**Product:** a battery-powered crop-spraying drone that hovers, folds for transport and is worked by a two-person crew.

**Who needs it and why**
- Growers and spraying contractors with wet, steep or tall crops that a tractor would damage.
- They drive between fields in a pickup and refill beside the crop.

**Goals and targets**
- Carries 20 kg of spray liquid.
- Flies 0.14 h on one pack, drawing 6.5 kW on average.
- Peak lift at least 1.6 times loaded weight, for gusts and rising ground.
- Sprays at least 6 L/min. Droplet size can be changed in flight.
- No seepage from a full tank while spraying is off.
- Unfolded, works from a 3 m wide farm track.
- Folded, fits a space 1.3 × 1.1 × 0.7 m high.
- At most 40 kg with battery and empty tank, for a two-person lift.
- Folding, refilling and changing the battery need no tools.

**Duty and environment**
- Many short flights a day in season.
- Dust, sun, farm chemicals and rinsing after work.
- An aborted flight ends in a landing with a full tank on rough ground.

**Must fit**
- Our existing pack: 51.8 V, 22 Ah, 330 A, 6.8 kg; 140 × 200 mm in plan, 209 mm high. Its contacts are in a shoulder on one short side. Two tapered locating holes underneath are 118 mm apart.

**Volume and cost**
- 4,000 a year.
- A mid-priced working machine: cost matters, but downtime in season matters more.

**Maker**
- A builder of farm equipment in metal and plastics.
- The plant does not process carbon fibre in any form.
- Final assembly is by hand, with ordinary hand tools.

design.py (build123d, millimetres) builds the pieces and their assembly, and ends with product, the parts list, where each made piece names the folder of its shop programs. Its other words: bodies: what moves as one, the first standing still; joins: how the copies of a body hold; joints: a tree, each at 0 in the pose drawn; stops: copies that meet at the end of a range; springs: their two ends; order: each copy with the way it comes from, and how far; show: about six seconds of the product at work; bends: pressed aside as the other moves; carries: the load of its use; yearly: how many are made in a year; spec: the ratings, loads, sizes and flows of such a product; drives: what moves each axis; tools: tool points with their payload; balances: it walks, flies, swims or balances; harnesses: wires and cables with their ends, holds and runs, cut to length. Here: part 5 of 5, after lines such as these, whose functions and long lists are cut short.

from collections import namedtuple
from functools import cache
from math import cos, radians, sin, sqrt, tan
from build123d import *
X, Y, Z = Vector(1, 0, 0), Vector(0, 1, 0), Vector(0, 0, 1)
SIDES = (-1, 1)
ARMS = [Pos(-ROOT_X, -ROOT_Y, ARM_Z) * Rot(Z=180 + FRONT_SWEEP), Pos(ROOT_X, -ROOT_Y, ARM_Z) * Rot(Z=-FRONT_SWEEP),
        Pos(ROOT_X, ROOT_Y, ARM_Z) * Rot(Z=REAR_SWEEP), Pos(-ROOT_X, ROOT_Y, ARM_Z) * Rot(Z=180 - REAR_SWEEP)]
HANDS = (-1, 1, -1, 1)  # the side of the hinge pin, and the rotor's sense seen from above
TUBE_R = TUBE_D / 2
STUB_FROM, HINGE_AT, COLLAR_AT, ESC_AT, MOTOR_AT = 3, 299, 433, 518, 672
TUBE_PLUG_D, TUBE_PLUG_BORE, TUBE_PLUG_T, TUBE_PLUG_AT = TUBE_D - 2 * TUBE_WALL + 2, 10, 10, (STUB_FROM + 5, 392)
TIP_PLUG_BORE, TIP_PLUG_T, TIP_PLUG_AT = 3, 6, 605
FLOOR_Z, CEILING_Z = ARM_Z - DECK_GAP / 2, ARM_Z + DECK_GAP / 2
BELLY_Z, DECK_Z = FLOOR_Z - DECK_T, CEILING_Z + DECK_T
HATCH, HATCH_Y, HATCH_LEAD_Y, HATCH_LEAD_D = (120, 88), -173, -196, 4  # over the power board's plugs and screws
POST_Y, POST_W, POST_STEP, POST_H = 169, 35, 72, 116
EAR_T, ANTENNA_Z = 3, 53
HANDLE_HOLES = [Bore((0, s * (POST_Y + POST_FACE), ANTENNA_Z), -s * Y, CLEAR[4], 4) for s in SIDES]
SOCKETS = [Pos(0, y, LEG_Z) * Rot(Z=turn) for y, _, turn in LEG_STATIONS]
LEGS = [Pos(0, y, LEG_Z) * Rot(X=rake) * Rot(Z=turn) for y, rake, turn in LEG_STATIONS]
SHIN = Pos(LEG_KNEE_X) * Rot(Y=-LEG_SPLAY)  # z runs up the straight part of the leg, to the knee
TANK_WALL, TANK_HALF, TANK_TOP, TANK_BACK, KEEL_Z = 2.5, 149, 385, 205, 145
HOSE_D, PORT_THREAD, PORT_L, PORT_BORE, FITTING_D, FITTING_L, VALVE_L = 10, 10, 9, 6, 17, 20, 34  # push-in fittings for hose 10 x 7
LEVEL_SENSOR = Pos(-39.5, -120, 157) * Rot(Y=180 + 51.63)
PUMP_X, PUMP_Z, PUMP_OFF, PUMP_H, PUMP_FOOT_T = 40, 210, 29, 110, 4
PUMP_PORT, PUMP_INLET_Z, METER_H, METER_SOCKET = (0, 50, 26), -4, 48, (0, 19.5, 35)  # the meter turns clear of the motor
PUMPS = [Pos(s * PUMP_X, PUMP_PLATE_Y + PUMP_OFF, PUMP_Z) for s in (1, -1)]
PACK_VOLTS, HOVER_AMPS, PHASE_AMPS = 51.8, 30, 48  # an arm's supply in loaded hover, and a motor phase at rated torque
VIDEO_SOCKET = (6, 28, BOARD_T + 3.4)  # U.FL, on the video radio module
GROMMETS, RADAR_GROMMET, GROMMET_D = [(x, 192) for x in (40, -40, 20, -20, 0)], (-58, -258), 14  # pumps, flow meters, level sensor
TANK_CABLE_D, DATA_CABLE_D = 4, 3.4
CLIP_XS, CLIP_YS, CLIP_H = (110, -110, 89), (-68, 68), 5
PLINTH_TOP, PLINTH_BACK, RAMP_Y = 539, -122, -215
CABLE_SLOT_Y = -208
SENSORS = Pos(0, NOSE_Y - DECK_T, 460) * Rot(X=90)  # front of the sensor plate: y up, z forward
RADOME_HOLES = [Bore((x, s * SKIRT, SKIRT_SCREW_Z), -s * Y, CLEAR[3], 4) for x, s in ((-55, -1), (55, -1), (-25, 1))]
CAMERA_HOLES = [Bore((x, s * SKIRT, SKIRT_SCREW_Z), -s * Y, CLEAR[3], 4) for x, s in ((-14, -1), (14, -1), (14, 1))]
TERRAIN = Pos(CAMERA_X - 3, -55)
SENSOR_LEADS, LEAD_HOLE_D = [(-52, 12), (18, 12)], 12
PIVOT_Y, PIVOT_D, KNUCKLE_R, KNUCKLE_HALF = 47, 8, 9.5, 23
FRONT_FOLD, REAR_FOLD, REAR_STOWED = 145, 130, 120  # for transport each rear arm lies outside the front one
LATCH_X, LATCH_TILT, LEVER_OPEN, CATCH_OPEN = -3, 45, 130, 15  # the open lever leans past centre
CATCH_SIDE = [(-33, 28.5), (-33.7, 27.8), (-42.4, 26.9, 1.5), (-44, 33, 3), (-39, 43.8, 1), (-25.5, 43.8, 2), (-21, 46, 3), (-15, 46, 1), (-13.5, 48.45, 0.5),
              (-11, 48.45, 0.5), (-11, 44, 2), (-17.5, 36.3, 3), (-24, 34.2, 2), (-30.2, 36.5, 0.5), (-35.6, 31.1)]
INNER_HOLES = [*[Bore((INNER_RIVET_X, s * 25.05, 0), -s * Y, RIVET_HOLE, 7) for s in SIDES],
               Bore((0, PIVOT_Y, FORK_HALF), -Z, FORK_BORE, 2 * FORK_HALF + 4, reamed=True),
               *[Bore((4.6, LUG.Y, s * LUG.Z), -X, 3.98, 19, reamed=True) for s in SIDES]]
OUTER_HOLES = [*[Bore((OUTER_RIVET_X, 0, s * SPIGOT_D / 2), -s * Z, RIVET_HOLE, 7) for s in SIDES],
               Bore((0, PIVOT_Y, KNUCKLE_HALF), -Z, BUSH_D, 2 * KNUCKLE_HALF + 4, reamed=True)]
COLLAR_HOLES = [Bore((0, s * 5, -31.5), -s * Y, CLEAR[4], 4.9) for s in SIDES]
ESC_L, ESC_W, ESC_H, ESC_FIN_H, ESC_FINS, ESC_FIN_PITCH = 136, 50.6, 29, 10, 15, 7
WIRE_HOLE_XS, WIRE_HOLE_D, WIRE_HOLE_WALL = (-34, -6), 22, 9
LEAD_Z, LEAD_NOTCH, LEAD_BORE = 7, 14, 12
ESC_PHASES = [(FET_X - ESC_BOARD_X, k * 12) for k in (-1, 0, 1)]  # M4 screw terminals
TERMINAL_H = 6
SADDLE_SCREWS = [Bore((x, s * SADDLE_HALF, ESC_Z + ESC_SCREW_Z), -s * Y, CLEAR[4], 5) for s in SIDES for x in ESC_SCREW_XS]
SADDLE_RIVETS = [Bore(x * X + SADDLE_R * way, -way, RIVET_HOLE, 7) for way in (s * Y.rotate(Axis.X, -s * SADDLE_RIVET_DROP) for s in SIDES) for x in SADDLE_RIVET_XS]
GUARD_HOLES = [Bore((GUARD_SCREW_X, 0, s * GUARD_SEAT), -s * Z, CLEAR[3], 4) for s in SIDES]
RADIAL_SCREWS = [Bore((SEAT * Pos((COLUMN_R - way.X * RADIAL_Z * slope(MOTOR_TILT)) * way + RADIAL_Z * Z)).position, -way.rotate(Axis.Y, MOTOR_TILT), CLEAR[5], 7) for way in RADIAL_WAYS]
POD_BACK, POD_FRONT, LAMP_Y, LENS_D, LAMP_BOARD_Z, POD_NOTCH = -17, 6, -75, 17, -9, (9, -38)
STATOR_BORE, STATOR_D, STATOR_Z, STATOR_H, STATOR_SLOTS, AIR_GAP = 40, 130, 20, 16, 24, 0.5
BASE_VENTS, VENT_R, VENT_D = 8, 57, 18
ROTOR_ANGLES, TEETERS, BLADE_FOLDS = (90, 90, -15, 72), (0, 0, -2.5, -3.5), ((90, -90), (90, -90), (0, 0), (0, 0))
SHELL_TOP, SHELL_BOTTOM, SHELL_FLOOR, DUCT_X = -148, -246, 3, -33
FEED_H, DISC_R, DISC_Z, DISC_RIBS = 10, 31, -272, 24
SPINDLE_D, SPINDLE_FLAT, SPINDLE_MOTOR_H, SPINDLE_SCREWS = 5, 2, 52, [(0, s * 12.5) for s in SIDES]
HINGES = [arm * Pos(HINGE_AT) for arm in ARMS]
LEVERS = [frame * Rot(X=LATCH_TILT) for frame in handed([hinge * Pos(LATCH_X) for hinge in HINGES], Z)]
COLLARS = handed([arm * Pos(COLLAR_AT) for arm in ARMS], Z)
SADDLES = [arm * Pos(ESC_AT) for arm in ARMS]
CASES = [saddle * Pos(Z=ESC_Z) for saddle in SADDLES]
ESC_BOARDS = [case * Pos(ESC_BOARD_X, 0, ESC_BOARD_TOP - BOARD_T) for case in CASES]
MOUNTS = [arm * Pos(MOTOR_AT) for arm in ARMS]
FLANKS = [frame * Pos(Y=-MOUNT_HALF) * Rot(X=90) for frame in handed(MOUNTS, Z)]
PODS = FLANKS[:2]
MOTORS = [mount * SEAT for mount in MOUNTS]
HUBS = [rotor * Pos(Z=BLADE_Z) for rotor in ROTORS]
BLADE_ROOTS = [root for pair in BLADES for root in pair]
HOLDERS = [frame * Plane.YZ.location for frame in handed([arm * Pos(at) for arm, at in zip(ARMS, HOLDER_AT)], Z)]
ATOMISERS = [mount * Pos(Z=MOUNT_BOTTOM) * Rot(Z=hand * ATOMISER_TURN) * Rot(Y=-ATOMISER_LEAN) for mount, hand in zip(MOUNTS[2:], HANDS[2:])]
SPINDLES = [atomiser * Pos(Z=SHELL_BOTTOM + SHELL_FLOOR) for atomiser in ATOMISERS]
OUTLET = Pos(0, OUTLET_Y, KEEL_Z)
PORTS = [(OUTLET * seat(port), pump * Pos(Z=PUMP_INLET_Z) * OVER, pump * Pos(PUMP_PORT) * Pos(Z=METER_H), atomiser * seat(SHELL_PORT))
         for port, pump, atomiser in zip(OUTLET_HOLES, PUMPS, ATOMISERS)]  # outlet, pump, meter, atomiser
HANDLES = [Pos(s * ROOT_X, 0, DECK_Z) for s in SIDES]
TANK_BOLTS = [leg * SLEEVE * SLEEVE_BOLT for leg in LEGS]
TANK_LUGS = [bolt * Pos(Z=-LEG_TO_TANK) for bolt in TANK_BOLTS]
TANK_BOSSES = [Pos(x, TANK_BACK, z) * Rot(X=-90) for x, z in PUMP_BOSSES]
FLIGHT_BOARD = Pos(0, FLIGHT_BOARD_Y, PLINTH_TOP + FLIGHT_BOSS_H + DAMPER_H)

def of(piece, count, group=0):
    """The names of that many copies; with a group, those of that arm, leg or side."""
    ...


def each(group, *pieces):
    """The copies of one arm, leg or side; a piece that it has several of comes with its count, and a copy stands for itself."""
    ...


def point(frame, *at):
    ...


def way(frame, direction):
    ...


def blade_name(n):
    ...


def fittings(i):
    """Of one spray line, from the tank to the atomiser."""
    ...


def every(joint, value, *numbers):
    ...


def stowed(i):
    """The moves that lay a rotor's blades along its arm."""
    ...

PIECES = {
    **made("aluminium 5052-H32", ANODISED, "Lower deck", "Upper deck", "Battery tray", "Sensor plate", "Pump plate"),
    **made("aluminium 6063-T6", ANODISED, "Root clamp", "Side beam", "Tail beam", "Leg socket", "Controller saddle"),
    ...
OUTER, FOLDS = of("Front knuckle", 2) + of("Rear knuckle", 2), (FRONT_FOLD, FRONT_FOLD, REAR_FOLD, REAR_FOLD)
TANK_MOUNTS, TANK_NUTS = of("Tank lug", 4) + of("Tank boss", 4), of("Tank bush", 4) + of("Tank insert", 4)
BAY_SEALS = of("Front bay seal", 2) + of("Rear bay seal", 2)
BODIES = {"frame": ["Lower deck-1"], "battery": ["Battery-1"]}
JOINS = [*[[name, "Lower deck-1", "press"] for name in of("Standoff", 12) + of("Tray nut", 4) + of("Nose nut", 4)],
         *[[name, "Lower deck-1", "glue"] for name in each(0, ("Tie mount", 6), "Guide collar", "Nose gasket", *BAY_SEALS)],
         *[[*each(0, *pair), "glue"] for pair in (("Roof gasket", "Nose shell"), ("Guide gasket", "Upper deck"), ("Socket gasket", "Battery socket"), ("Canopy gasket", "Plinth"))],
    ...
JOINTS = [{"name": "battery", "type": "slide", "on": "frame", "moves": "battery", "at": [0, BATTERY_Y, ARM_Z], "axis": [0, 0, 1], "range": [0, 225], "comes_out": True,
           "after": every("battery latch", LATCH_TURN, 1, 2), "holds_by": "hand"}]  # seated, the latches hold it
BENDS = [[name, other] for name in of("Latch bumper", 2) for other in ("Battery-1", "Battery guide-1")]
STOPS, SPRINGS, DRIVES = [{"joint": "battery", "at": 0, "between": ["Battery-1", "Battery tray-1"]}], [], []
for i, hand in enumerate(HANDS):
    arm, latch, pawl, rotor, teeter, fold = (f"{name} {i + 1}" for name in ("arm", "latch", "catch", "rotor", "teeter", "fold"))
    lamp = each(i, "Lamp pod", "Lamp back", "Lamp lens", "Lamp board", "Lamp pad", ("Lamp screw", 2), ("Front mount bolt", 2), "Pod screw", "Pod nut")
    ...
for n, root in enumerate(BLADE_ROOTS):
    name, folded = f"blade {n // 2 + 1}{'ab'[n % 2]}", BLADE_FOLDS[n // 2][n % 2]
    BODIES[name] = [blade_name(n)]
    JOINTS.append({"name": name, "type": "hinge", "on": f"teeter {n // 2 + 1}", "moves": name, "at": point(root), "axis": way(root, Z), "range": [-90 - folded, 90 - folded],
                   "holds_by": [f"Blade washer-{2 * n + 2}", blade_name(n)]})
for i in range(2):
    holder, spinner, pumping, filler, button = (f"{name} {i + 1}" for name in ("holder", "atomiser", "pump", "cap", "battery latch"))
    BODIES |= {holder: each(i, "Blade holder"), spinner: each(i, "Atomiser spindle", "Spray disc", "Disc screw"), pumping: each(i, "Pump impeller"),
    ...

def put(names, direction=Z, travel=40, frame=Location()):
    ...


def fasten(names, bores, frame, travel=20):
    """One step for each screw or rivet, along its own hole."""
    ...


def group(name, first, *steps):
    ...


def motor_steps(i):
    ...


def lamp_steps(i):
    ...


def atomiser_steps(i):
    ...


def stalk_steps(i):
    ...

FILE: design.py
def arm_steps(i):
    at, n, lever = ARMS[i], i + 1, LEVERS[i]
    return [*motor_steps(i),
            group(f"wired board {n}", f"Controller board-{n}"),
            group(f"controller {n}", f"Controller case-{n}", put(f"Arm light-{n}"), put(f"Thermal pad-{n}", -Z), put(f"@wired board {n}", -Z),
                  put(of("Controller board screw", 4, i), -Z), put(f"Lead grommet-{n}", -Z)),
            group(f"latch {n}", f"Latch lever-{n}", put(f"Catch spring-{n}", -Z, 40, lever), put(f"Safety catch-{n}", -Z, 40, lever), put(f"Catch pin-{n}", X, 30, lever)),
            group(f"stub {n}", f"Stub tube-{n}", put(f"Inner knuckle-{n}", X, 70, at), *fasten(of("Stub rivet", 2, i), INNER_HOLES, at),
                  put(f"Tube plug-{2 * n - 1}", -X, 20, at)),
            group(f"tube {n}", f"Arm tube-{n}", put(f"Tube plug-{2 * n}", -X, 85, at), put(f"Tip plug-{n}", X, 115, at)),
            group(f"arm {n}", OUTER[i], put(f"Friction bush-{n}", Z, 15), put(f"Hinge bush-{n}", -Z, 15),
                  put(f"@tube {n}", X, 70, at), *fasten(of("Arm rivet", 2, i), OUTER_HOLES, at),
                  put(f"Arm collar-{n}", X, 300, at), *fasten(each(i, "Collar screw", "Collar nut"), COLLAR_HOLES, COLLARS[i]),
                  put(f"Controller saddle-{n}", X, 280, at), *fasten(of("Saddle rivet", 4, i), SADDLE_RIVETS, at), put(of("Saddle grommet", 2, i), Z, 30), put(f"Breather-{n}", -Z, 15),
                  put(f"@stub {n}", -X, 40, at), put(f"Hinge pin-{n}", Z, 90), *[put(name, -Z, 30) for name in each(i, "Thrust sleeve", "Hinge spring", "Hinge nut")],
                  put(f"@latch {n}", (Z - Y).normalized(), 50, lever) | {"turn": {"at": point(lever, 0, *CATCH_SIDE[0]), "axis": way(lever, X), "angle": 14}}, put(f"Lever pin-{n}", X, 30, at),
                  put(f"Motor mount-{n}", X, 90, at), *(lamp_steps(i) if i < 2 else stalk_steps(i - 2)), put(of("Mount nut", 2, i), -Z, 20, FLANKS[i]),
                  put(f"Tip guard-{n}", X, 30, at), *fasten(of("Guard screw", 2, i), GUARD_HOLES, at),
                  put(f"@motor {n}", Z, 30, MOTORS[i]), *fasten(of("Motor screw", 4, i), RADIAL_SCREWS, at),
                  put(f"Controller gasket-{n}", Z, 30), put(f"@controller {n}", Z, 50), *fasten(of("Case screw", 4, i), SADDLE_SCREWS, at),
                  *(atomiser_steps(i - 2) if i > 1 else []))]


def leg_steps(i):
    n, shin = i + 1, LEGS[i] * SHIN
    return [group(f"leg {n}", f"{('Leg', 'Mirrored leg')[i % 2]}-{i // 2 + 1}", put(f"Leg sleeve-{n}", -Z, 330, shin), put(of("Sleeve rivet", 2, i), X, 20, shin), put(f"Foot-{n}", -Z, 100, shin), put(f"Foot rivet-{n}", X, 20, shin)),
            put(f"@leg {n}", X, 60, SOCKETS[i]), *[put(f"Cross tube-{i // 2 + 1}", -X, 260, SOCKETS[i])] * (i % 2 == 0),
            put(of("Leg bolt", 2, i), -Y, 50, SOCKETS[i]), put(of("Leg nut", 2, i), Y, 15, SOCKETS[i])]


def blade_steps(k):
    at, n = BLADE_ROOTS[k], k + 1
    return [group(f"blade {n}", blade_name(k), put(f"Blade sleeve-{n}", Z, 20, at), *[put(name, s * Z, 10, at) for name, s in zip(of("Blade washer", 2, k), (1, -1))],
                  put(f"Blade spring-{n}", -Z, 10, at)),
            put(f"@blade {n}", X, 50, at), put(f"Blade bolt-{n}", Z, 45, at), put(f"Blade nut-{n}", -Z, 20, at)]


def propeller_steps(i):
    at, n = HUBS[i], i + 1
    return [put(f"Hub yoke-{n}", Z, 20, at), put(of("Hub screw", 4, i), Z, 60, at),
            group(f"propeller {n}", f"Blade carrier-{n}", *[put(name, s * Y, 12, at) for name, s in zip(of("Teeter bush", 2, i), SIDES)], *blade_steps(2 * i), *blade_steps(2 * i + 1)),
            put(f"@propeller {n}", Z, 60, at), put(f"Hub bolt-{n}", -Y, 65, at), put(f"Hub nut-{n}", Y, 12, at)]


ORDER = [
    {"put": ["Lower deck-1"]}, put(of("Standoff", 12) + of("Nose nut", 4), -Z, 15), put(of("Tray nut", 4)), put([*of("Deck grommet", 5), "Radar grommet-1"], Z, 15),
    put(each(0, ("Tie mount", 6), "Guide collar", "Nose gasket")),
    group("tray", "Battery tray-1", put(of("Battery locator", 2)), put(of("Locator screw", 2), -Z, 15)), put("@tray", -Z), put(of("Tray screw", 4), -Z, 15),
    put([*of("Side beam", 2), "Tail beam-1"]), put(of("Lower beam screw", 8), -Z, 15), put(of("Root clamp", 4)), put(of("Clamp screw", 4), -Z, 15),
    group("power board", "Power board-1", put("Battery socket-1"), put("Socket gasket-1")), put("@power board"), put("Spray board-1"), put(of("Board screw", 10) + of("Battery socket screw", 2)),
    group("nose", "Sensor plate-1", put("Obstacle radar-1", -Y), put(["Camera-1", "Searchlight-1"], -Y), put(of("Plate screw", 2), Y, 20),
          put("Radome-1", -Y, 110), put("Camera housing-1", -Y, 120), *fasten(of("Cover screw", 6), RADOME_HOLES + CAMERA_HOLES, SENSORS),
          put("Terrain radar-1", -Z), put(of("Plate screw", 2, 1), Y, 20), put("Nose shell-1", Y), put(of("Sensor screw", 6), Y, 110), put("Roof gasket-1")),
    {"put": ["@nose"], "path": [[0, 0, 4], [0, -110, 0]]}, put(of("Nose screw", 4), Z, 70), put(BAY_SEALS, Z, 80),
    group("upper deck", "Upper deck-1", put(of("Latch nut", 2) + of("Deck nut", 12), -Z, 20)),
    put(of("Socket bolt", 6)), put(of("Leg socket", 4), -Z), put(of("Socket nut", 6), -Z, 15),
    put("@upper deck"), put(of("Upper beam screw", 4)), put(of("Clamp bolt", 14) + of("Long clamp bolt", 2), Z, 95),
    *[step for i in range(4) for step in (*arm_steps(i), put(f"@arm {i + 1}", X, 70, ARMS[i]), put(f"Key screw-{i + 1}"))],
    put(of("Clamp nut", 16), -Z, 15), put(each(0, ("Deck plug", 2), "Hatch lid", "Guide gasket"), Z, 15), put("Battery guide-1", Z, 90), put(of("Guide screw", 4)),
    *[step for i in range(4) for step in leg_steps(i)],
    group("tank", "Tank-1", put(of("Filler neck", 2)), put("Tank outlet-1", -Z), put("Drain plug-1", -Z), put("Level sensor-1", Z, 20, LEVEL_SENSOR),
          *[put(name, Z, 30, at) for n, at in enumerate(TANK_LUGS + TANK_BOSSES) for name in (TANK_MOUNTS[n], TANK_NUTS[n])],
          group("pump plate", "Pump plate-1", put(of("Pump nut", 4), -Y)), put("@pump plate", Y), put(of("Pump plate screw", 4), Y), *[put(each(i, "Pump", "Pump impeller"), Y) for i in range(2)],
          put(of("Pump screw", 4), Y), put(of("Flow meter", 2)), *[put(name, Z, 16, at) for i in range(2) for name, at in zip(fittings(i), PORTS[i][:3])]),
    put("@tank", -Z, 430), *[put(f"Tank bolt-{i + 1}", Z, 70, at) for i, at in enumerate(TANK_BOLTS)], put(of("Strainer", 2), Z, 90),
    *[step for n in (1, 2) for step in (group(f"cap {n}", f"Filler cap-{n}", put(f"Cap seal-{n}", -Z), put(f"Vent valve-{n}")), put(f"@cap {n}"),
                                        group(f"handle {n}", f"Handle-{n}", put([f"Antenna-{n}", f"Radio aerial-{n}"], -Z, 120), *fasten(of("Antenna screw", 2, n - 1), HANDLE_HOLES, Location())),
                                        put(f"@handle {n}"))],
    put(of("Handle screw", 8)), put("Plinth-1"), put(of("Plinth screw", 4)), put("Canopy gasket-1"),
    group("flight board", "Flight board-1", put(of("Board damper", 4), Z, 15)), put("@flight board"), put(of("Flight board screw", 4)),
    group("canopy", "Canopy-1", put("Status window-1", Y, 60)), put("@canopy", Z, 80), put(of("Canopy screw", 4)),
    *[step for i in range(4) for step in propeller_steps(i)],
    put("Battery-1", Z, 225), *[group(f"button {n}", f"Battery latch-{n}", put(f"Latch bumper-{n}", -Z, 10)) for n in (1, 2)],
    put(of("Latch post", 2)), put("@button 1"), put("@button 2"), *[put(of(piece, 2)) for piece in ("Latch washer", "Post washer", "Latch screw")],
    *[put(f"Blade holder-{i + 1}", X, 200, at) for i, at in enumerate(HOLDERS)],
]

# Wiring
#
# Rail          Source                                      Volts  Amps       Feeds
# VBAT          battery, through its own switch             51.8   120 (310)  four motor controllers, by the arm looms
# VPUMP         VBAT, 5 A fuse on the power board           51.8   2          spray board: by a 2 A fuse each pump, by a 0.5 A fuse its own converter
# +12V          own 1 A fuse and converter, power board     12     0.45       flight board alone
# +12V_RADAR    own 1 A fuse and converter, power board     12     0.7        both radars
# +12V_CAMERA   own 1 A fuse and converter, power board     12     0.7        camera and searchlight
# VLOGIC        VBAT, 1 A fuse on each controller           51.8   0.05       that controller's 12 V for gates and processor; it never leaves the board
# VTIP          VBAT, 3.5 A slow fuse on each controller    51.8   2.3        atomiser or lamp alone
#
# Rotor motors: the bridge on each controller board, by the motor leads; sensorless, with no brake. Atomisers and lamps: their
# arm's controller, by the tip leads. Pumps, flow meters and level sensor: the spray board, by their leads. Radars: the CAN
# bus, by their leads. Camera: the flight board's video radio, by its lead and the flight link. Antennas: the two receivers,
# and aerials: the control radio and the video radio, by coax.
# Stopping: the remote cut drops the ARM line to the break inputs of all four bridges' timers, and the battery's switch cuts every drive.


def plug(board, ref, **more):
    return {"board": board, "ref": ref, **more}


def lead(copy, frame, at, out, **more):
    return {"on": copy, "by": "lead", "at": point(frame, *at), "out": way(frame, out), **more}


def held(frame, at, along, **by):
    return {**by, "at": point(frame, *at), "along": way(frame, along)}


def covered(cover, *via):
    return {"via": list(via), "cover": cover}


def wires(start, end, size, *cores):
    """Pin to like pin; a core is its net, colour and amps."""
    return [[net, f"{start}.{pin}", f"{end}.{pin}", f"{size} {colour}", amps] for pin, (net, colour, amps) in enumerate(cores, 1)]


def cable(start, end, kind, d, cores):
    return {"kind": kind, "d": d, "from": start, "to": end, "cores": [[net, str(pin), str(pin), *rest] for pin, (net, *rest) in enumerate(cores, 1)]}


def data_cable(start, end, first, amps, pair=("CANH", "CANL")):
    cores = zip((first, *pair, "GND"), ("red", "yellow", "green", "black"), (amps, 0.05, 0.05, amps))
    return cable(start, end, "4x0.14 twisted-pair cable", DATA_CABLE_D, cores)


def deck_ties(row, lift, **more):
    return {f"tie {k + 1}": held(WORLD, (CLIP_XS[row], y, FLOOR_Z + CLIP_H + lift), Y, tie=name, **more) for k, (name, y) in enumerate(zip(of("Tie mount", 2, row), CLIP_YS))}


def arm_loom(i):
    """Soldered to the bare board on the bench; its plugs go on once it is threaded through the arm."""
    at, n, controller = ARMS[i], i + 1, f"Controller board-{i + 1}"
    holds = {hold: held(at, (x, 0, 0), X, by=name, after=f"@controller {n}") for hold, name, x in zip(("root", "arm"), of("Tube plug", 2, i), TUBE_PLUG_AT)}
    centre = [["power", 49, "root"], ["bus", 115, "root"]]
    if i > 1:
        holds |= deck_ties(i - 2, 5.2, after=f"@arm {n}")
        centre = [["power", 67, "tie 1"], ["bus", 120, "tie 1"], ["tie 1", TIE_SPAN, "tie 2", 120, "root"]]
    return {"name": f"Arm loom {n}", "after": controller, "holds": holds,
            "ends": {"power": plug("Power board-1", f"J{2 + i}", after=f"@arm {n}", fitted_in_place=True), "bus": plug("Power board-1", f"J{6 + i}", after=f"@arm {n}", fitted_in_place=True),
                     "supply": plug(controller, "J1", out=way(at, -Z)), "node": plug(controller, "J3")},
            "runs": [*centre, covered("braid", "root", 450 if i < 2 else 435, point(at, HINGE_AT, 0, 0), "arm"),
                     covered("braid", "arm", 130, point(SADDLES[i], WIRE_HOLE_XS[0] - 18, 0, 4), "supply"), ["arm", 155, point(SADDLES[i], WIRE_HOLE_XS[0], 0, -8), "node"]],
            "wires": wires("power", "supply", "AWG10 silicone", ("GND", "black", HOVER_AMPS), ("VBAT", "red", HOVER_AMPS)), "cables": [data_cable("bus", "node", "ARM", 0.01)]}


def motor_leads(i):
    n, grommet = i + 1, Vector(ESC_L / 2 - 1.4, 0, LEAD_Z)
    lugs = {phase: lead(f"Controller board-{n}", ESC_BOARDS[i], (x, y, -TERMINAL_H), X.rotate(Axis.Z, 25 * (1 - k)), by="ring M4", row=[0, 0, -1])  # on the terminals J5 to J7
            for k, (phase, (x, y)) in enumerate(zip("UVW", ESC_PHASES))}
    return {"name": f"Motor leads {n}", "after": f"Lead grommet-{n}",
            "ends": lugs | {"motor": lead(f"Stator-{n}", MOTORS[i], (-VENT_R, 0, STATOR_Z - 3), -Z, row=way(ARMS[i], Y), pitch=4.7)},
            "holds": {"grommet": held(CASES[i], grommet, X, by=f"Lead grommet-{n}")},
            "runs": [*[[phase, length, "grommet"] for phase, length in zip(lugs, (29, 26, 29))], covered("braid", "grommet", 91, "motor")],
            "wires": [[phase, f"{phase}.1", f"motor.{pin}", "AWG10 silicone black", PHASE_AMPS] for pin, phase in enumerate(lugs, 1)]}


def tip_lead(i):
    n = i + 1
    along_tube = [point(MOUNTS[i], -22, 0, -13), point(MOUNTS[i], 0, 0, -TUBE_R - 2)]
    if i < 2:
        name, after, tip, size = f"Lamp lead {n}", f"Lamp board-{n}", plug(f"Lamp board-{n}", "J1"), "AWG24"
        amps, last = 0.07, point(PODS[i], *POD_NOTCH, POD_BACK + 3)
    else:
        name, after, tip, size = f"Atomiser lead {n - 2}", f"Controller gasket-{n}", lead(f"Atomiser motor-{n - 2}", SPINDLES[i - 2], (0, 0, SPINDLE_MOTOR_H), Z, by="JST XH 3", row=way(SPINDLES[i - 2], X)), "AWG22"
        amps, last = 2.3, point(ATOMISERS[i - 2], 0, 0, -30)
    return {"name": name, "after": after, "ends": {"controller": plug(f"Controller board-{n}", "J4"), "tip": tip},
            "holds": {"plug": held(ARMS[i], (TIP_PLUG_AT, 0, 0), X, by=f"Tip plug-{n}")},
            "runs": [covered("sleeve", "controller", 130, point(SADDLES[i], 30, 0, -4), "plug", 130 if i < 2 else 325, *along_tube, last, "tip")],
            "wires": wires("controller", "tip", f"{size} silicone", ("VTIP", "red", amps), ("GND", "black", amps), ("TIP_PWM", "white", 0.01))}


def sensor_lead(sensor, ref, at, rail, amps, *run, **pair):
    return {"name": f"{sensor} lead", "after": "@nose", "ends": {"sensor": lead(f"{sensor}-1", SENSORS, (*at, 0), -Z), "hub": plug("Power board-1", ref)},
            "runs": [["sensor", *run, "hub"]], "cables": [data_cable("sensor", "hub", rail, amps, **pair)]}


def antenna_lead(i):
    s, n = SIDES[i], i + 1
    return {"name": f"Antenna lead {n}", "after": "@flight board",
            "ends": {"antenna": lead(f"Antenna-{n}", HANDLES[i], (0, -POST_Y, ANTENNA_Z - 10), -Z), "receiver": plug("Flight board-1", f"J{2 + i}", exit=[-s, 0, 0], keyed="side")},
            "holds": {"tape": held(WORLD, (s * 76, -POST_Y - 1.2, DECK_Z + 0.8), X, by="tape", on="Upper deck-1")},
            "runs": [["antenna", 65, "tape", 130, [s * 32, -190, DECK_Z + 8], [s * 14, CABLE_SLOT_Y, PLINTH_TOP], "receiver"]],
            "cables": [{"kind": "coax", "d": 1.13, "from": "antenna", "to": "receiver", "amps": 0.02}]}


def aerial_lead(i):
    """From a rear post along the deck, and through the front post into the plinth."""
    s, n = SIDES[i], i + 1
    tapes = {name: held(WORLD, (s * x, y, DECK_Z + 0.8), along, by="tape", on="Upper deck-1") for name, x, y, along in (("rear", 112, 70, Y), ("front", 112, -70, Y), ("way", 83, 1.2 - POST_Y, X))}
    radio = plug("Flight board-1", "J4") if s > 0 else {"on": "Flight board-1", "by": "U.FL", "at": point(FLIGHT_BOARD, *VIDEO_SOCKET), "out": [0, 0, 1]}
    return {"name": f"Aerial lead {n}", "after": "@flight board", "holds": tapes,
            "ends": {"aerial": lead(f"Radio aerial-{n}", HANDLES[i], (0, POST_Y, ANTENNA_Z - 10), -Z), "radio": radio | {"exit": [0, -1, 0], "keyed": "side"}},
            "runs": [["aerial", 125, "rear", 141, "front", 125, [s * 108, 12 - POST_Y, DECK_Z + 2], "way", 180, [s * 28, -184, DECK_Z + 12], [s * 9, CABLE_SLOT_Y, PLINTH_TOP], [s * 9, -185, PLINTH_TOP + 18], "radio"]],
            "cables": [{"kind": "coax", "d": 1.13, "from": "aerial", "to": "radio", "amps": 0.1}]}


def tank_cable(start, end, cores):
    return cable(start, end, f"{len(cores)}x{0.25 if len(cores) > 3 else 0.14} PUR cable", TANK_CABLE_D, cores)


def tank_lead(name, k, outside, ref, run, cores):
    """From the spray board through its own grommet to a plug at the tank, which so comes off without opening the frame."""
    return {"name": name, "after": "Board screw-1", "ends": {"unit": outside | {"by": f"M8 {len(cores)}", "after": "@tank", "keyed": "side"}, "board": plug("Spray board-1", ref, keyed="side", fitted_in_place=True)},
            "holds": {"grommet": held(WORLD, (*GROMMETS[k], BELLY_Z + 1), Z, by=f"Deck grommet-{k + 1}")},
            "runs": [["unit", *run, "grommet", 80, "board"]], "cables": [tank_cable("board", "unit", cores)]}


def pump_lead(i):
    n = i + 1
    return tank_lead(f"Pump lead {n}", i, lead(f"Pump-{n}", PUMPS[i], (0, 0, PUMP_H), Z), f"J{2 + n}", [120],
                     [(f"PUMP{n}", "red", 1), ("GND", "black", 1), (f"SPEED{n}", "white", 0.01), (f"TACHO{n}", "yellow", 0.01)])


def sensor_cores(signal):
    return [("+5V_OUT", "red", 0.01), ("GND", "black", 0.01), (signal, "yellow", 0.01)]


def meter_lead(i):
    n = i + 1
    return tank_lead(f"Flow meter lead {n}", 2 + i, lead(f"Flow meter-{n}", PUMPS[i] * Pos(PUMP_PORT), METER_SOCKET, Z), f"J{4 + n}", [215, [GROMMETS[2 + i][0] * 0.7, 290, 355]], sensor_cores(f"FLOW{n}"))


def level_leads():
    """The sensor's own lead stays on the tank, and ends in a socket on its back."""
    joint = {"on": "Tank-1", "by": "M8 3", "at": [0, TANK_BACK + 7, 280]}
    return [tank_lead("Level link", 4, joint | {"out": [0, 0, 1], "mates": "Level lead.socket"}, "J7", [140], sensor_cores("LEVEL")),
            {"name": "Level lead", "after": "Level sensor-1",
             "ends": {"probe": lead("Level sensor-1", LEVEL_SENSOR, (0, 25, 2.4), Y), "socket": joint | {"out": [0, 0, -1], "mates": "Level link.unit"}},
             "holds": {name: held(frame, at, along, by="tape", on="Tank-1") for name, frame, at, along in (
                 ("keel", LEVEL_SENSOR, (0, 170, 2.4), Y), ("stern", LEVEL_SENSOR, (0, 260, 2.4), Y), ("back", WORLD, (0, TANK_BACK + 2.4, 205), Z))},
             "runs": [["probe", 147, "keel", 91, "stern", 130, [-38, TANK_BACK + 3, 152], "back", 47, "socket"]],
             "cables": [tank_cable("socket", "probe", sensor_cores("LEVEL"))]}]


def hose(name, i, first, run, holds):
    ports = zip(("inlet", "outlet"), ["Tank outlet-1", *each(i, "Pump", "Flow meter", "Atomiser shell")][first:], fittings(i)[first:], PORTS[i][first:], (*[FITTING_L] * 3, VALVE_L)[first:])
    return {"name": f"{name} hose {i + 1}", "after": "@tank", "holds": holds, "runs": [["inlet", *run, "outlet"]],
            "ends": {end: {"on": copy, "drawn": fitting, "by": "fitting", "at": point(at, 0, 0, length), "out": way(at, Z)} for end, copy, fitting, at, length in ports},
            "cables": [{"kind": "black PU hose 10x7", "d": HOSE_D, "from": "inlet", "to": "outlet"}]}


def hose_ties(i):
    """Under the rear arm, toward the side of its hinge pin."""
    side = ARMS[i + 2] * Rot(X=HANDS[i + 2] * 45)
    return {f"tie {k + 1}": held(side, (x, 0, -TUBE_R - HOSE_D / 2 - 0.3), X, tie=f"{tube}-{i + 3}") for k, (tube, x) in enumerate((("Stub tube", 125), ("Arm tube", 380)))}


WORLD, TIE_SPAN = Location(), CLIP_YS[1] - CLIP_YS[0] + 1
HARNESSES = [
    *[harness(i) for harness in (arm_loom, motor_leads, tip_lead) for i in range(4)], *[harness(i) for harness in (antenna_lead, aerial_lead, pump_lead, meter_lead) for i in range(2)], *level_leads(),
    sensor_lead("Obstacle radar", "J11", SENSOR_LEADS[1], "+12V_RADAR", 0.5, 130),
    sensor_lead("Terrain radar", "J12", tuple(TERRAIN.position)[:2], "+12V_RADAR", 0.17, 155, [*RADAR_GROMMET, BELLY_Z]),
    sensor_lead("Camera", "J13", SENSOR_LEADS[0], "+12V_CAMERA", 0.67, 130, pair=("VIDEO_P", "VIDEO_N")),
    {"name": "Flight link", "after": "@upper deck", "ends": {"hub": plug("Power board-1", "J10"), "flight": plug("Flight board-1", "J1", after="Flight board screw-1")},
     "holds": {"lid": held(WORLD, (0, HATCH_LEAD_Y, DECK_Z), Z, by="Hatch lid-1", after="Hatch lid-1")},
     "runs": [covered("twisted", "hub", 60, "lid", 65, [0, CABLE_SLOT_Y, PLINTH_TOP], "flight")],
     "wires": wires("hub", "flight", "AWG28 silicone", ("+12V", "red", 0.45), ("CANH", "yellow", 0.05), ("CANL", "green", 0.05), ("GND", "black", 0.2),
                    ("ARM", "orange", 0.01), ("VIDEO_P", "white", 0.02), ("VIDEO_N", "blue", 0.02), ("GND", "black", 0.2))},
    {"name": "Spray link", "after": "Board screw-1", "holds": deck_ties(2, 2.9),
     "ends": {"power": plug("Power board-1", "J14"), "bus": plug("Power board-1", "J15"), "supply": plug("Spray board-1", "J1"), "node": plug("Spray board-1", "J2")},
     "runs": [["power", 145, [60, -128, 485], "tie 1"], ["bus", 165, [52, -124, 478], "tie 1"], ["tie 1", TIE_SPAN, "tie 2", 125, [80, 126, 480], "supply"], ["tie 2", 115, [82, 130, 468], "node"]],
     "wires": wires("power", "supply", "AWG20 silicone", ("GND", "black", 2), ("VPUMP", "red", 2)), "cables": [data_cable("bus", "node", "GND", 0.01)]},
    *[hose("Suction", i, 0, [235], {}) for i in range(2)],
    *[hose("Delivery", i, 2, [285, "tie 1", 315, point(HINGES[i + 2], 0, HANDS[i + 2] * PIVOT_Y, -68), "tie 2", 385,
                              point(ARMS[i + 2], COLLAR_AT, HANDS[i + 2] * 24, -32), point(ARMS[i + 2], ESC_AT + 30, 0, -44)], hose_ties(i)) for i in range(2)],
]

SPREAD = {f"blade {n}{side}": -fold for n, folds in enumerate(BLADE_FOLDS, 1) for side, fold in zip("ab", folds)}
SPRAYING = every("rotor", 1440) | every("atomiser", 2880, 1, 2) | every("pump", 1440, 1, 2)

product = {
    "name": "Crop-spraying quadcopter",
    "yearly": 4000,
    "pieces": PIECES, "bodies": BODIES, "joins": JOINS, "joints": JOINTS, "stops": STOPS, "bends": BENDS, "springs": SPRINGS, "drives": DRIVES,
    "harnesses": HARNESSES, "order": ORDER,
    "tools": [{"on": "Tank-1", "at": [0, -30, 300], "payload_kg": 20}],
    "carries": [{"on": ["Tank-1"], "newtons": 200}],
    "balances": True,
    "show": [*[{"move": move, "seconds": seconds} for move, seconds in (
        (stowed(2) | stowed(3), 0.5), (every("catch", CATCH_OPEN), 0.15), (every("latch", LEVER_OPEN), 0.25),
        *[(every("fold", *move), 0.6) for move in ((FRONT_FOLD, 1, 2), (REAR_STOWED, 3, 4), (0, 3, 4), (0, 1, 2))],
        (every("latch", 0), 0.25), (every("catch", 0) | every("holder", 200, 1, 2), 0.3), (SPREAD, 0.6))], {"move": SPRAYING, "light": True, "seconds": 2.6, "steady": True}],
    "spec": {"grams": 29700, "volts": PACK_VOLTS, "watts": 6500, "run_hours": 0.14,
             "flows": [{"of": "water", "bar": bar, "in": start, "out": end, "bore": 5} for bar, start, end in (  # hoses join these passages
                 (0, point(OUTLET, 0, 0, -3), point(PORTS[0][0], 0, 0, FITTING_L - 2)), (1, *[point(port, 0, 0, FITTING_L - 2) for port in PORTS[0][1:3]]),
                 (0, point(PORTS[0][3], 0, 0, VALVE_L - 2), point(ATOMISERS[0], -7.4, 0, SHELL_BOTTOM - FEED_H)))],
             "loads": [{"on": "Motor mount-2", "newtons": 250, "way": [0, 0, 1], "at": point(MOTORS[1])}]},  # one rotor's peak thrust
}
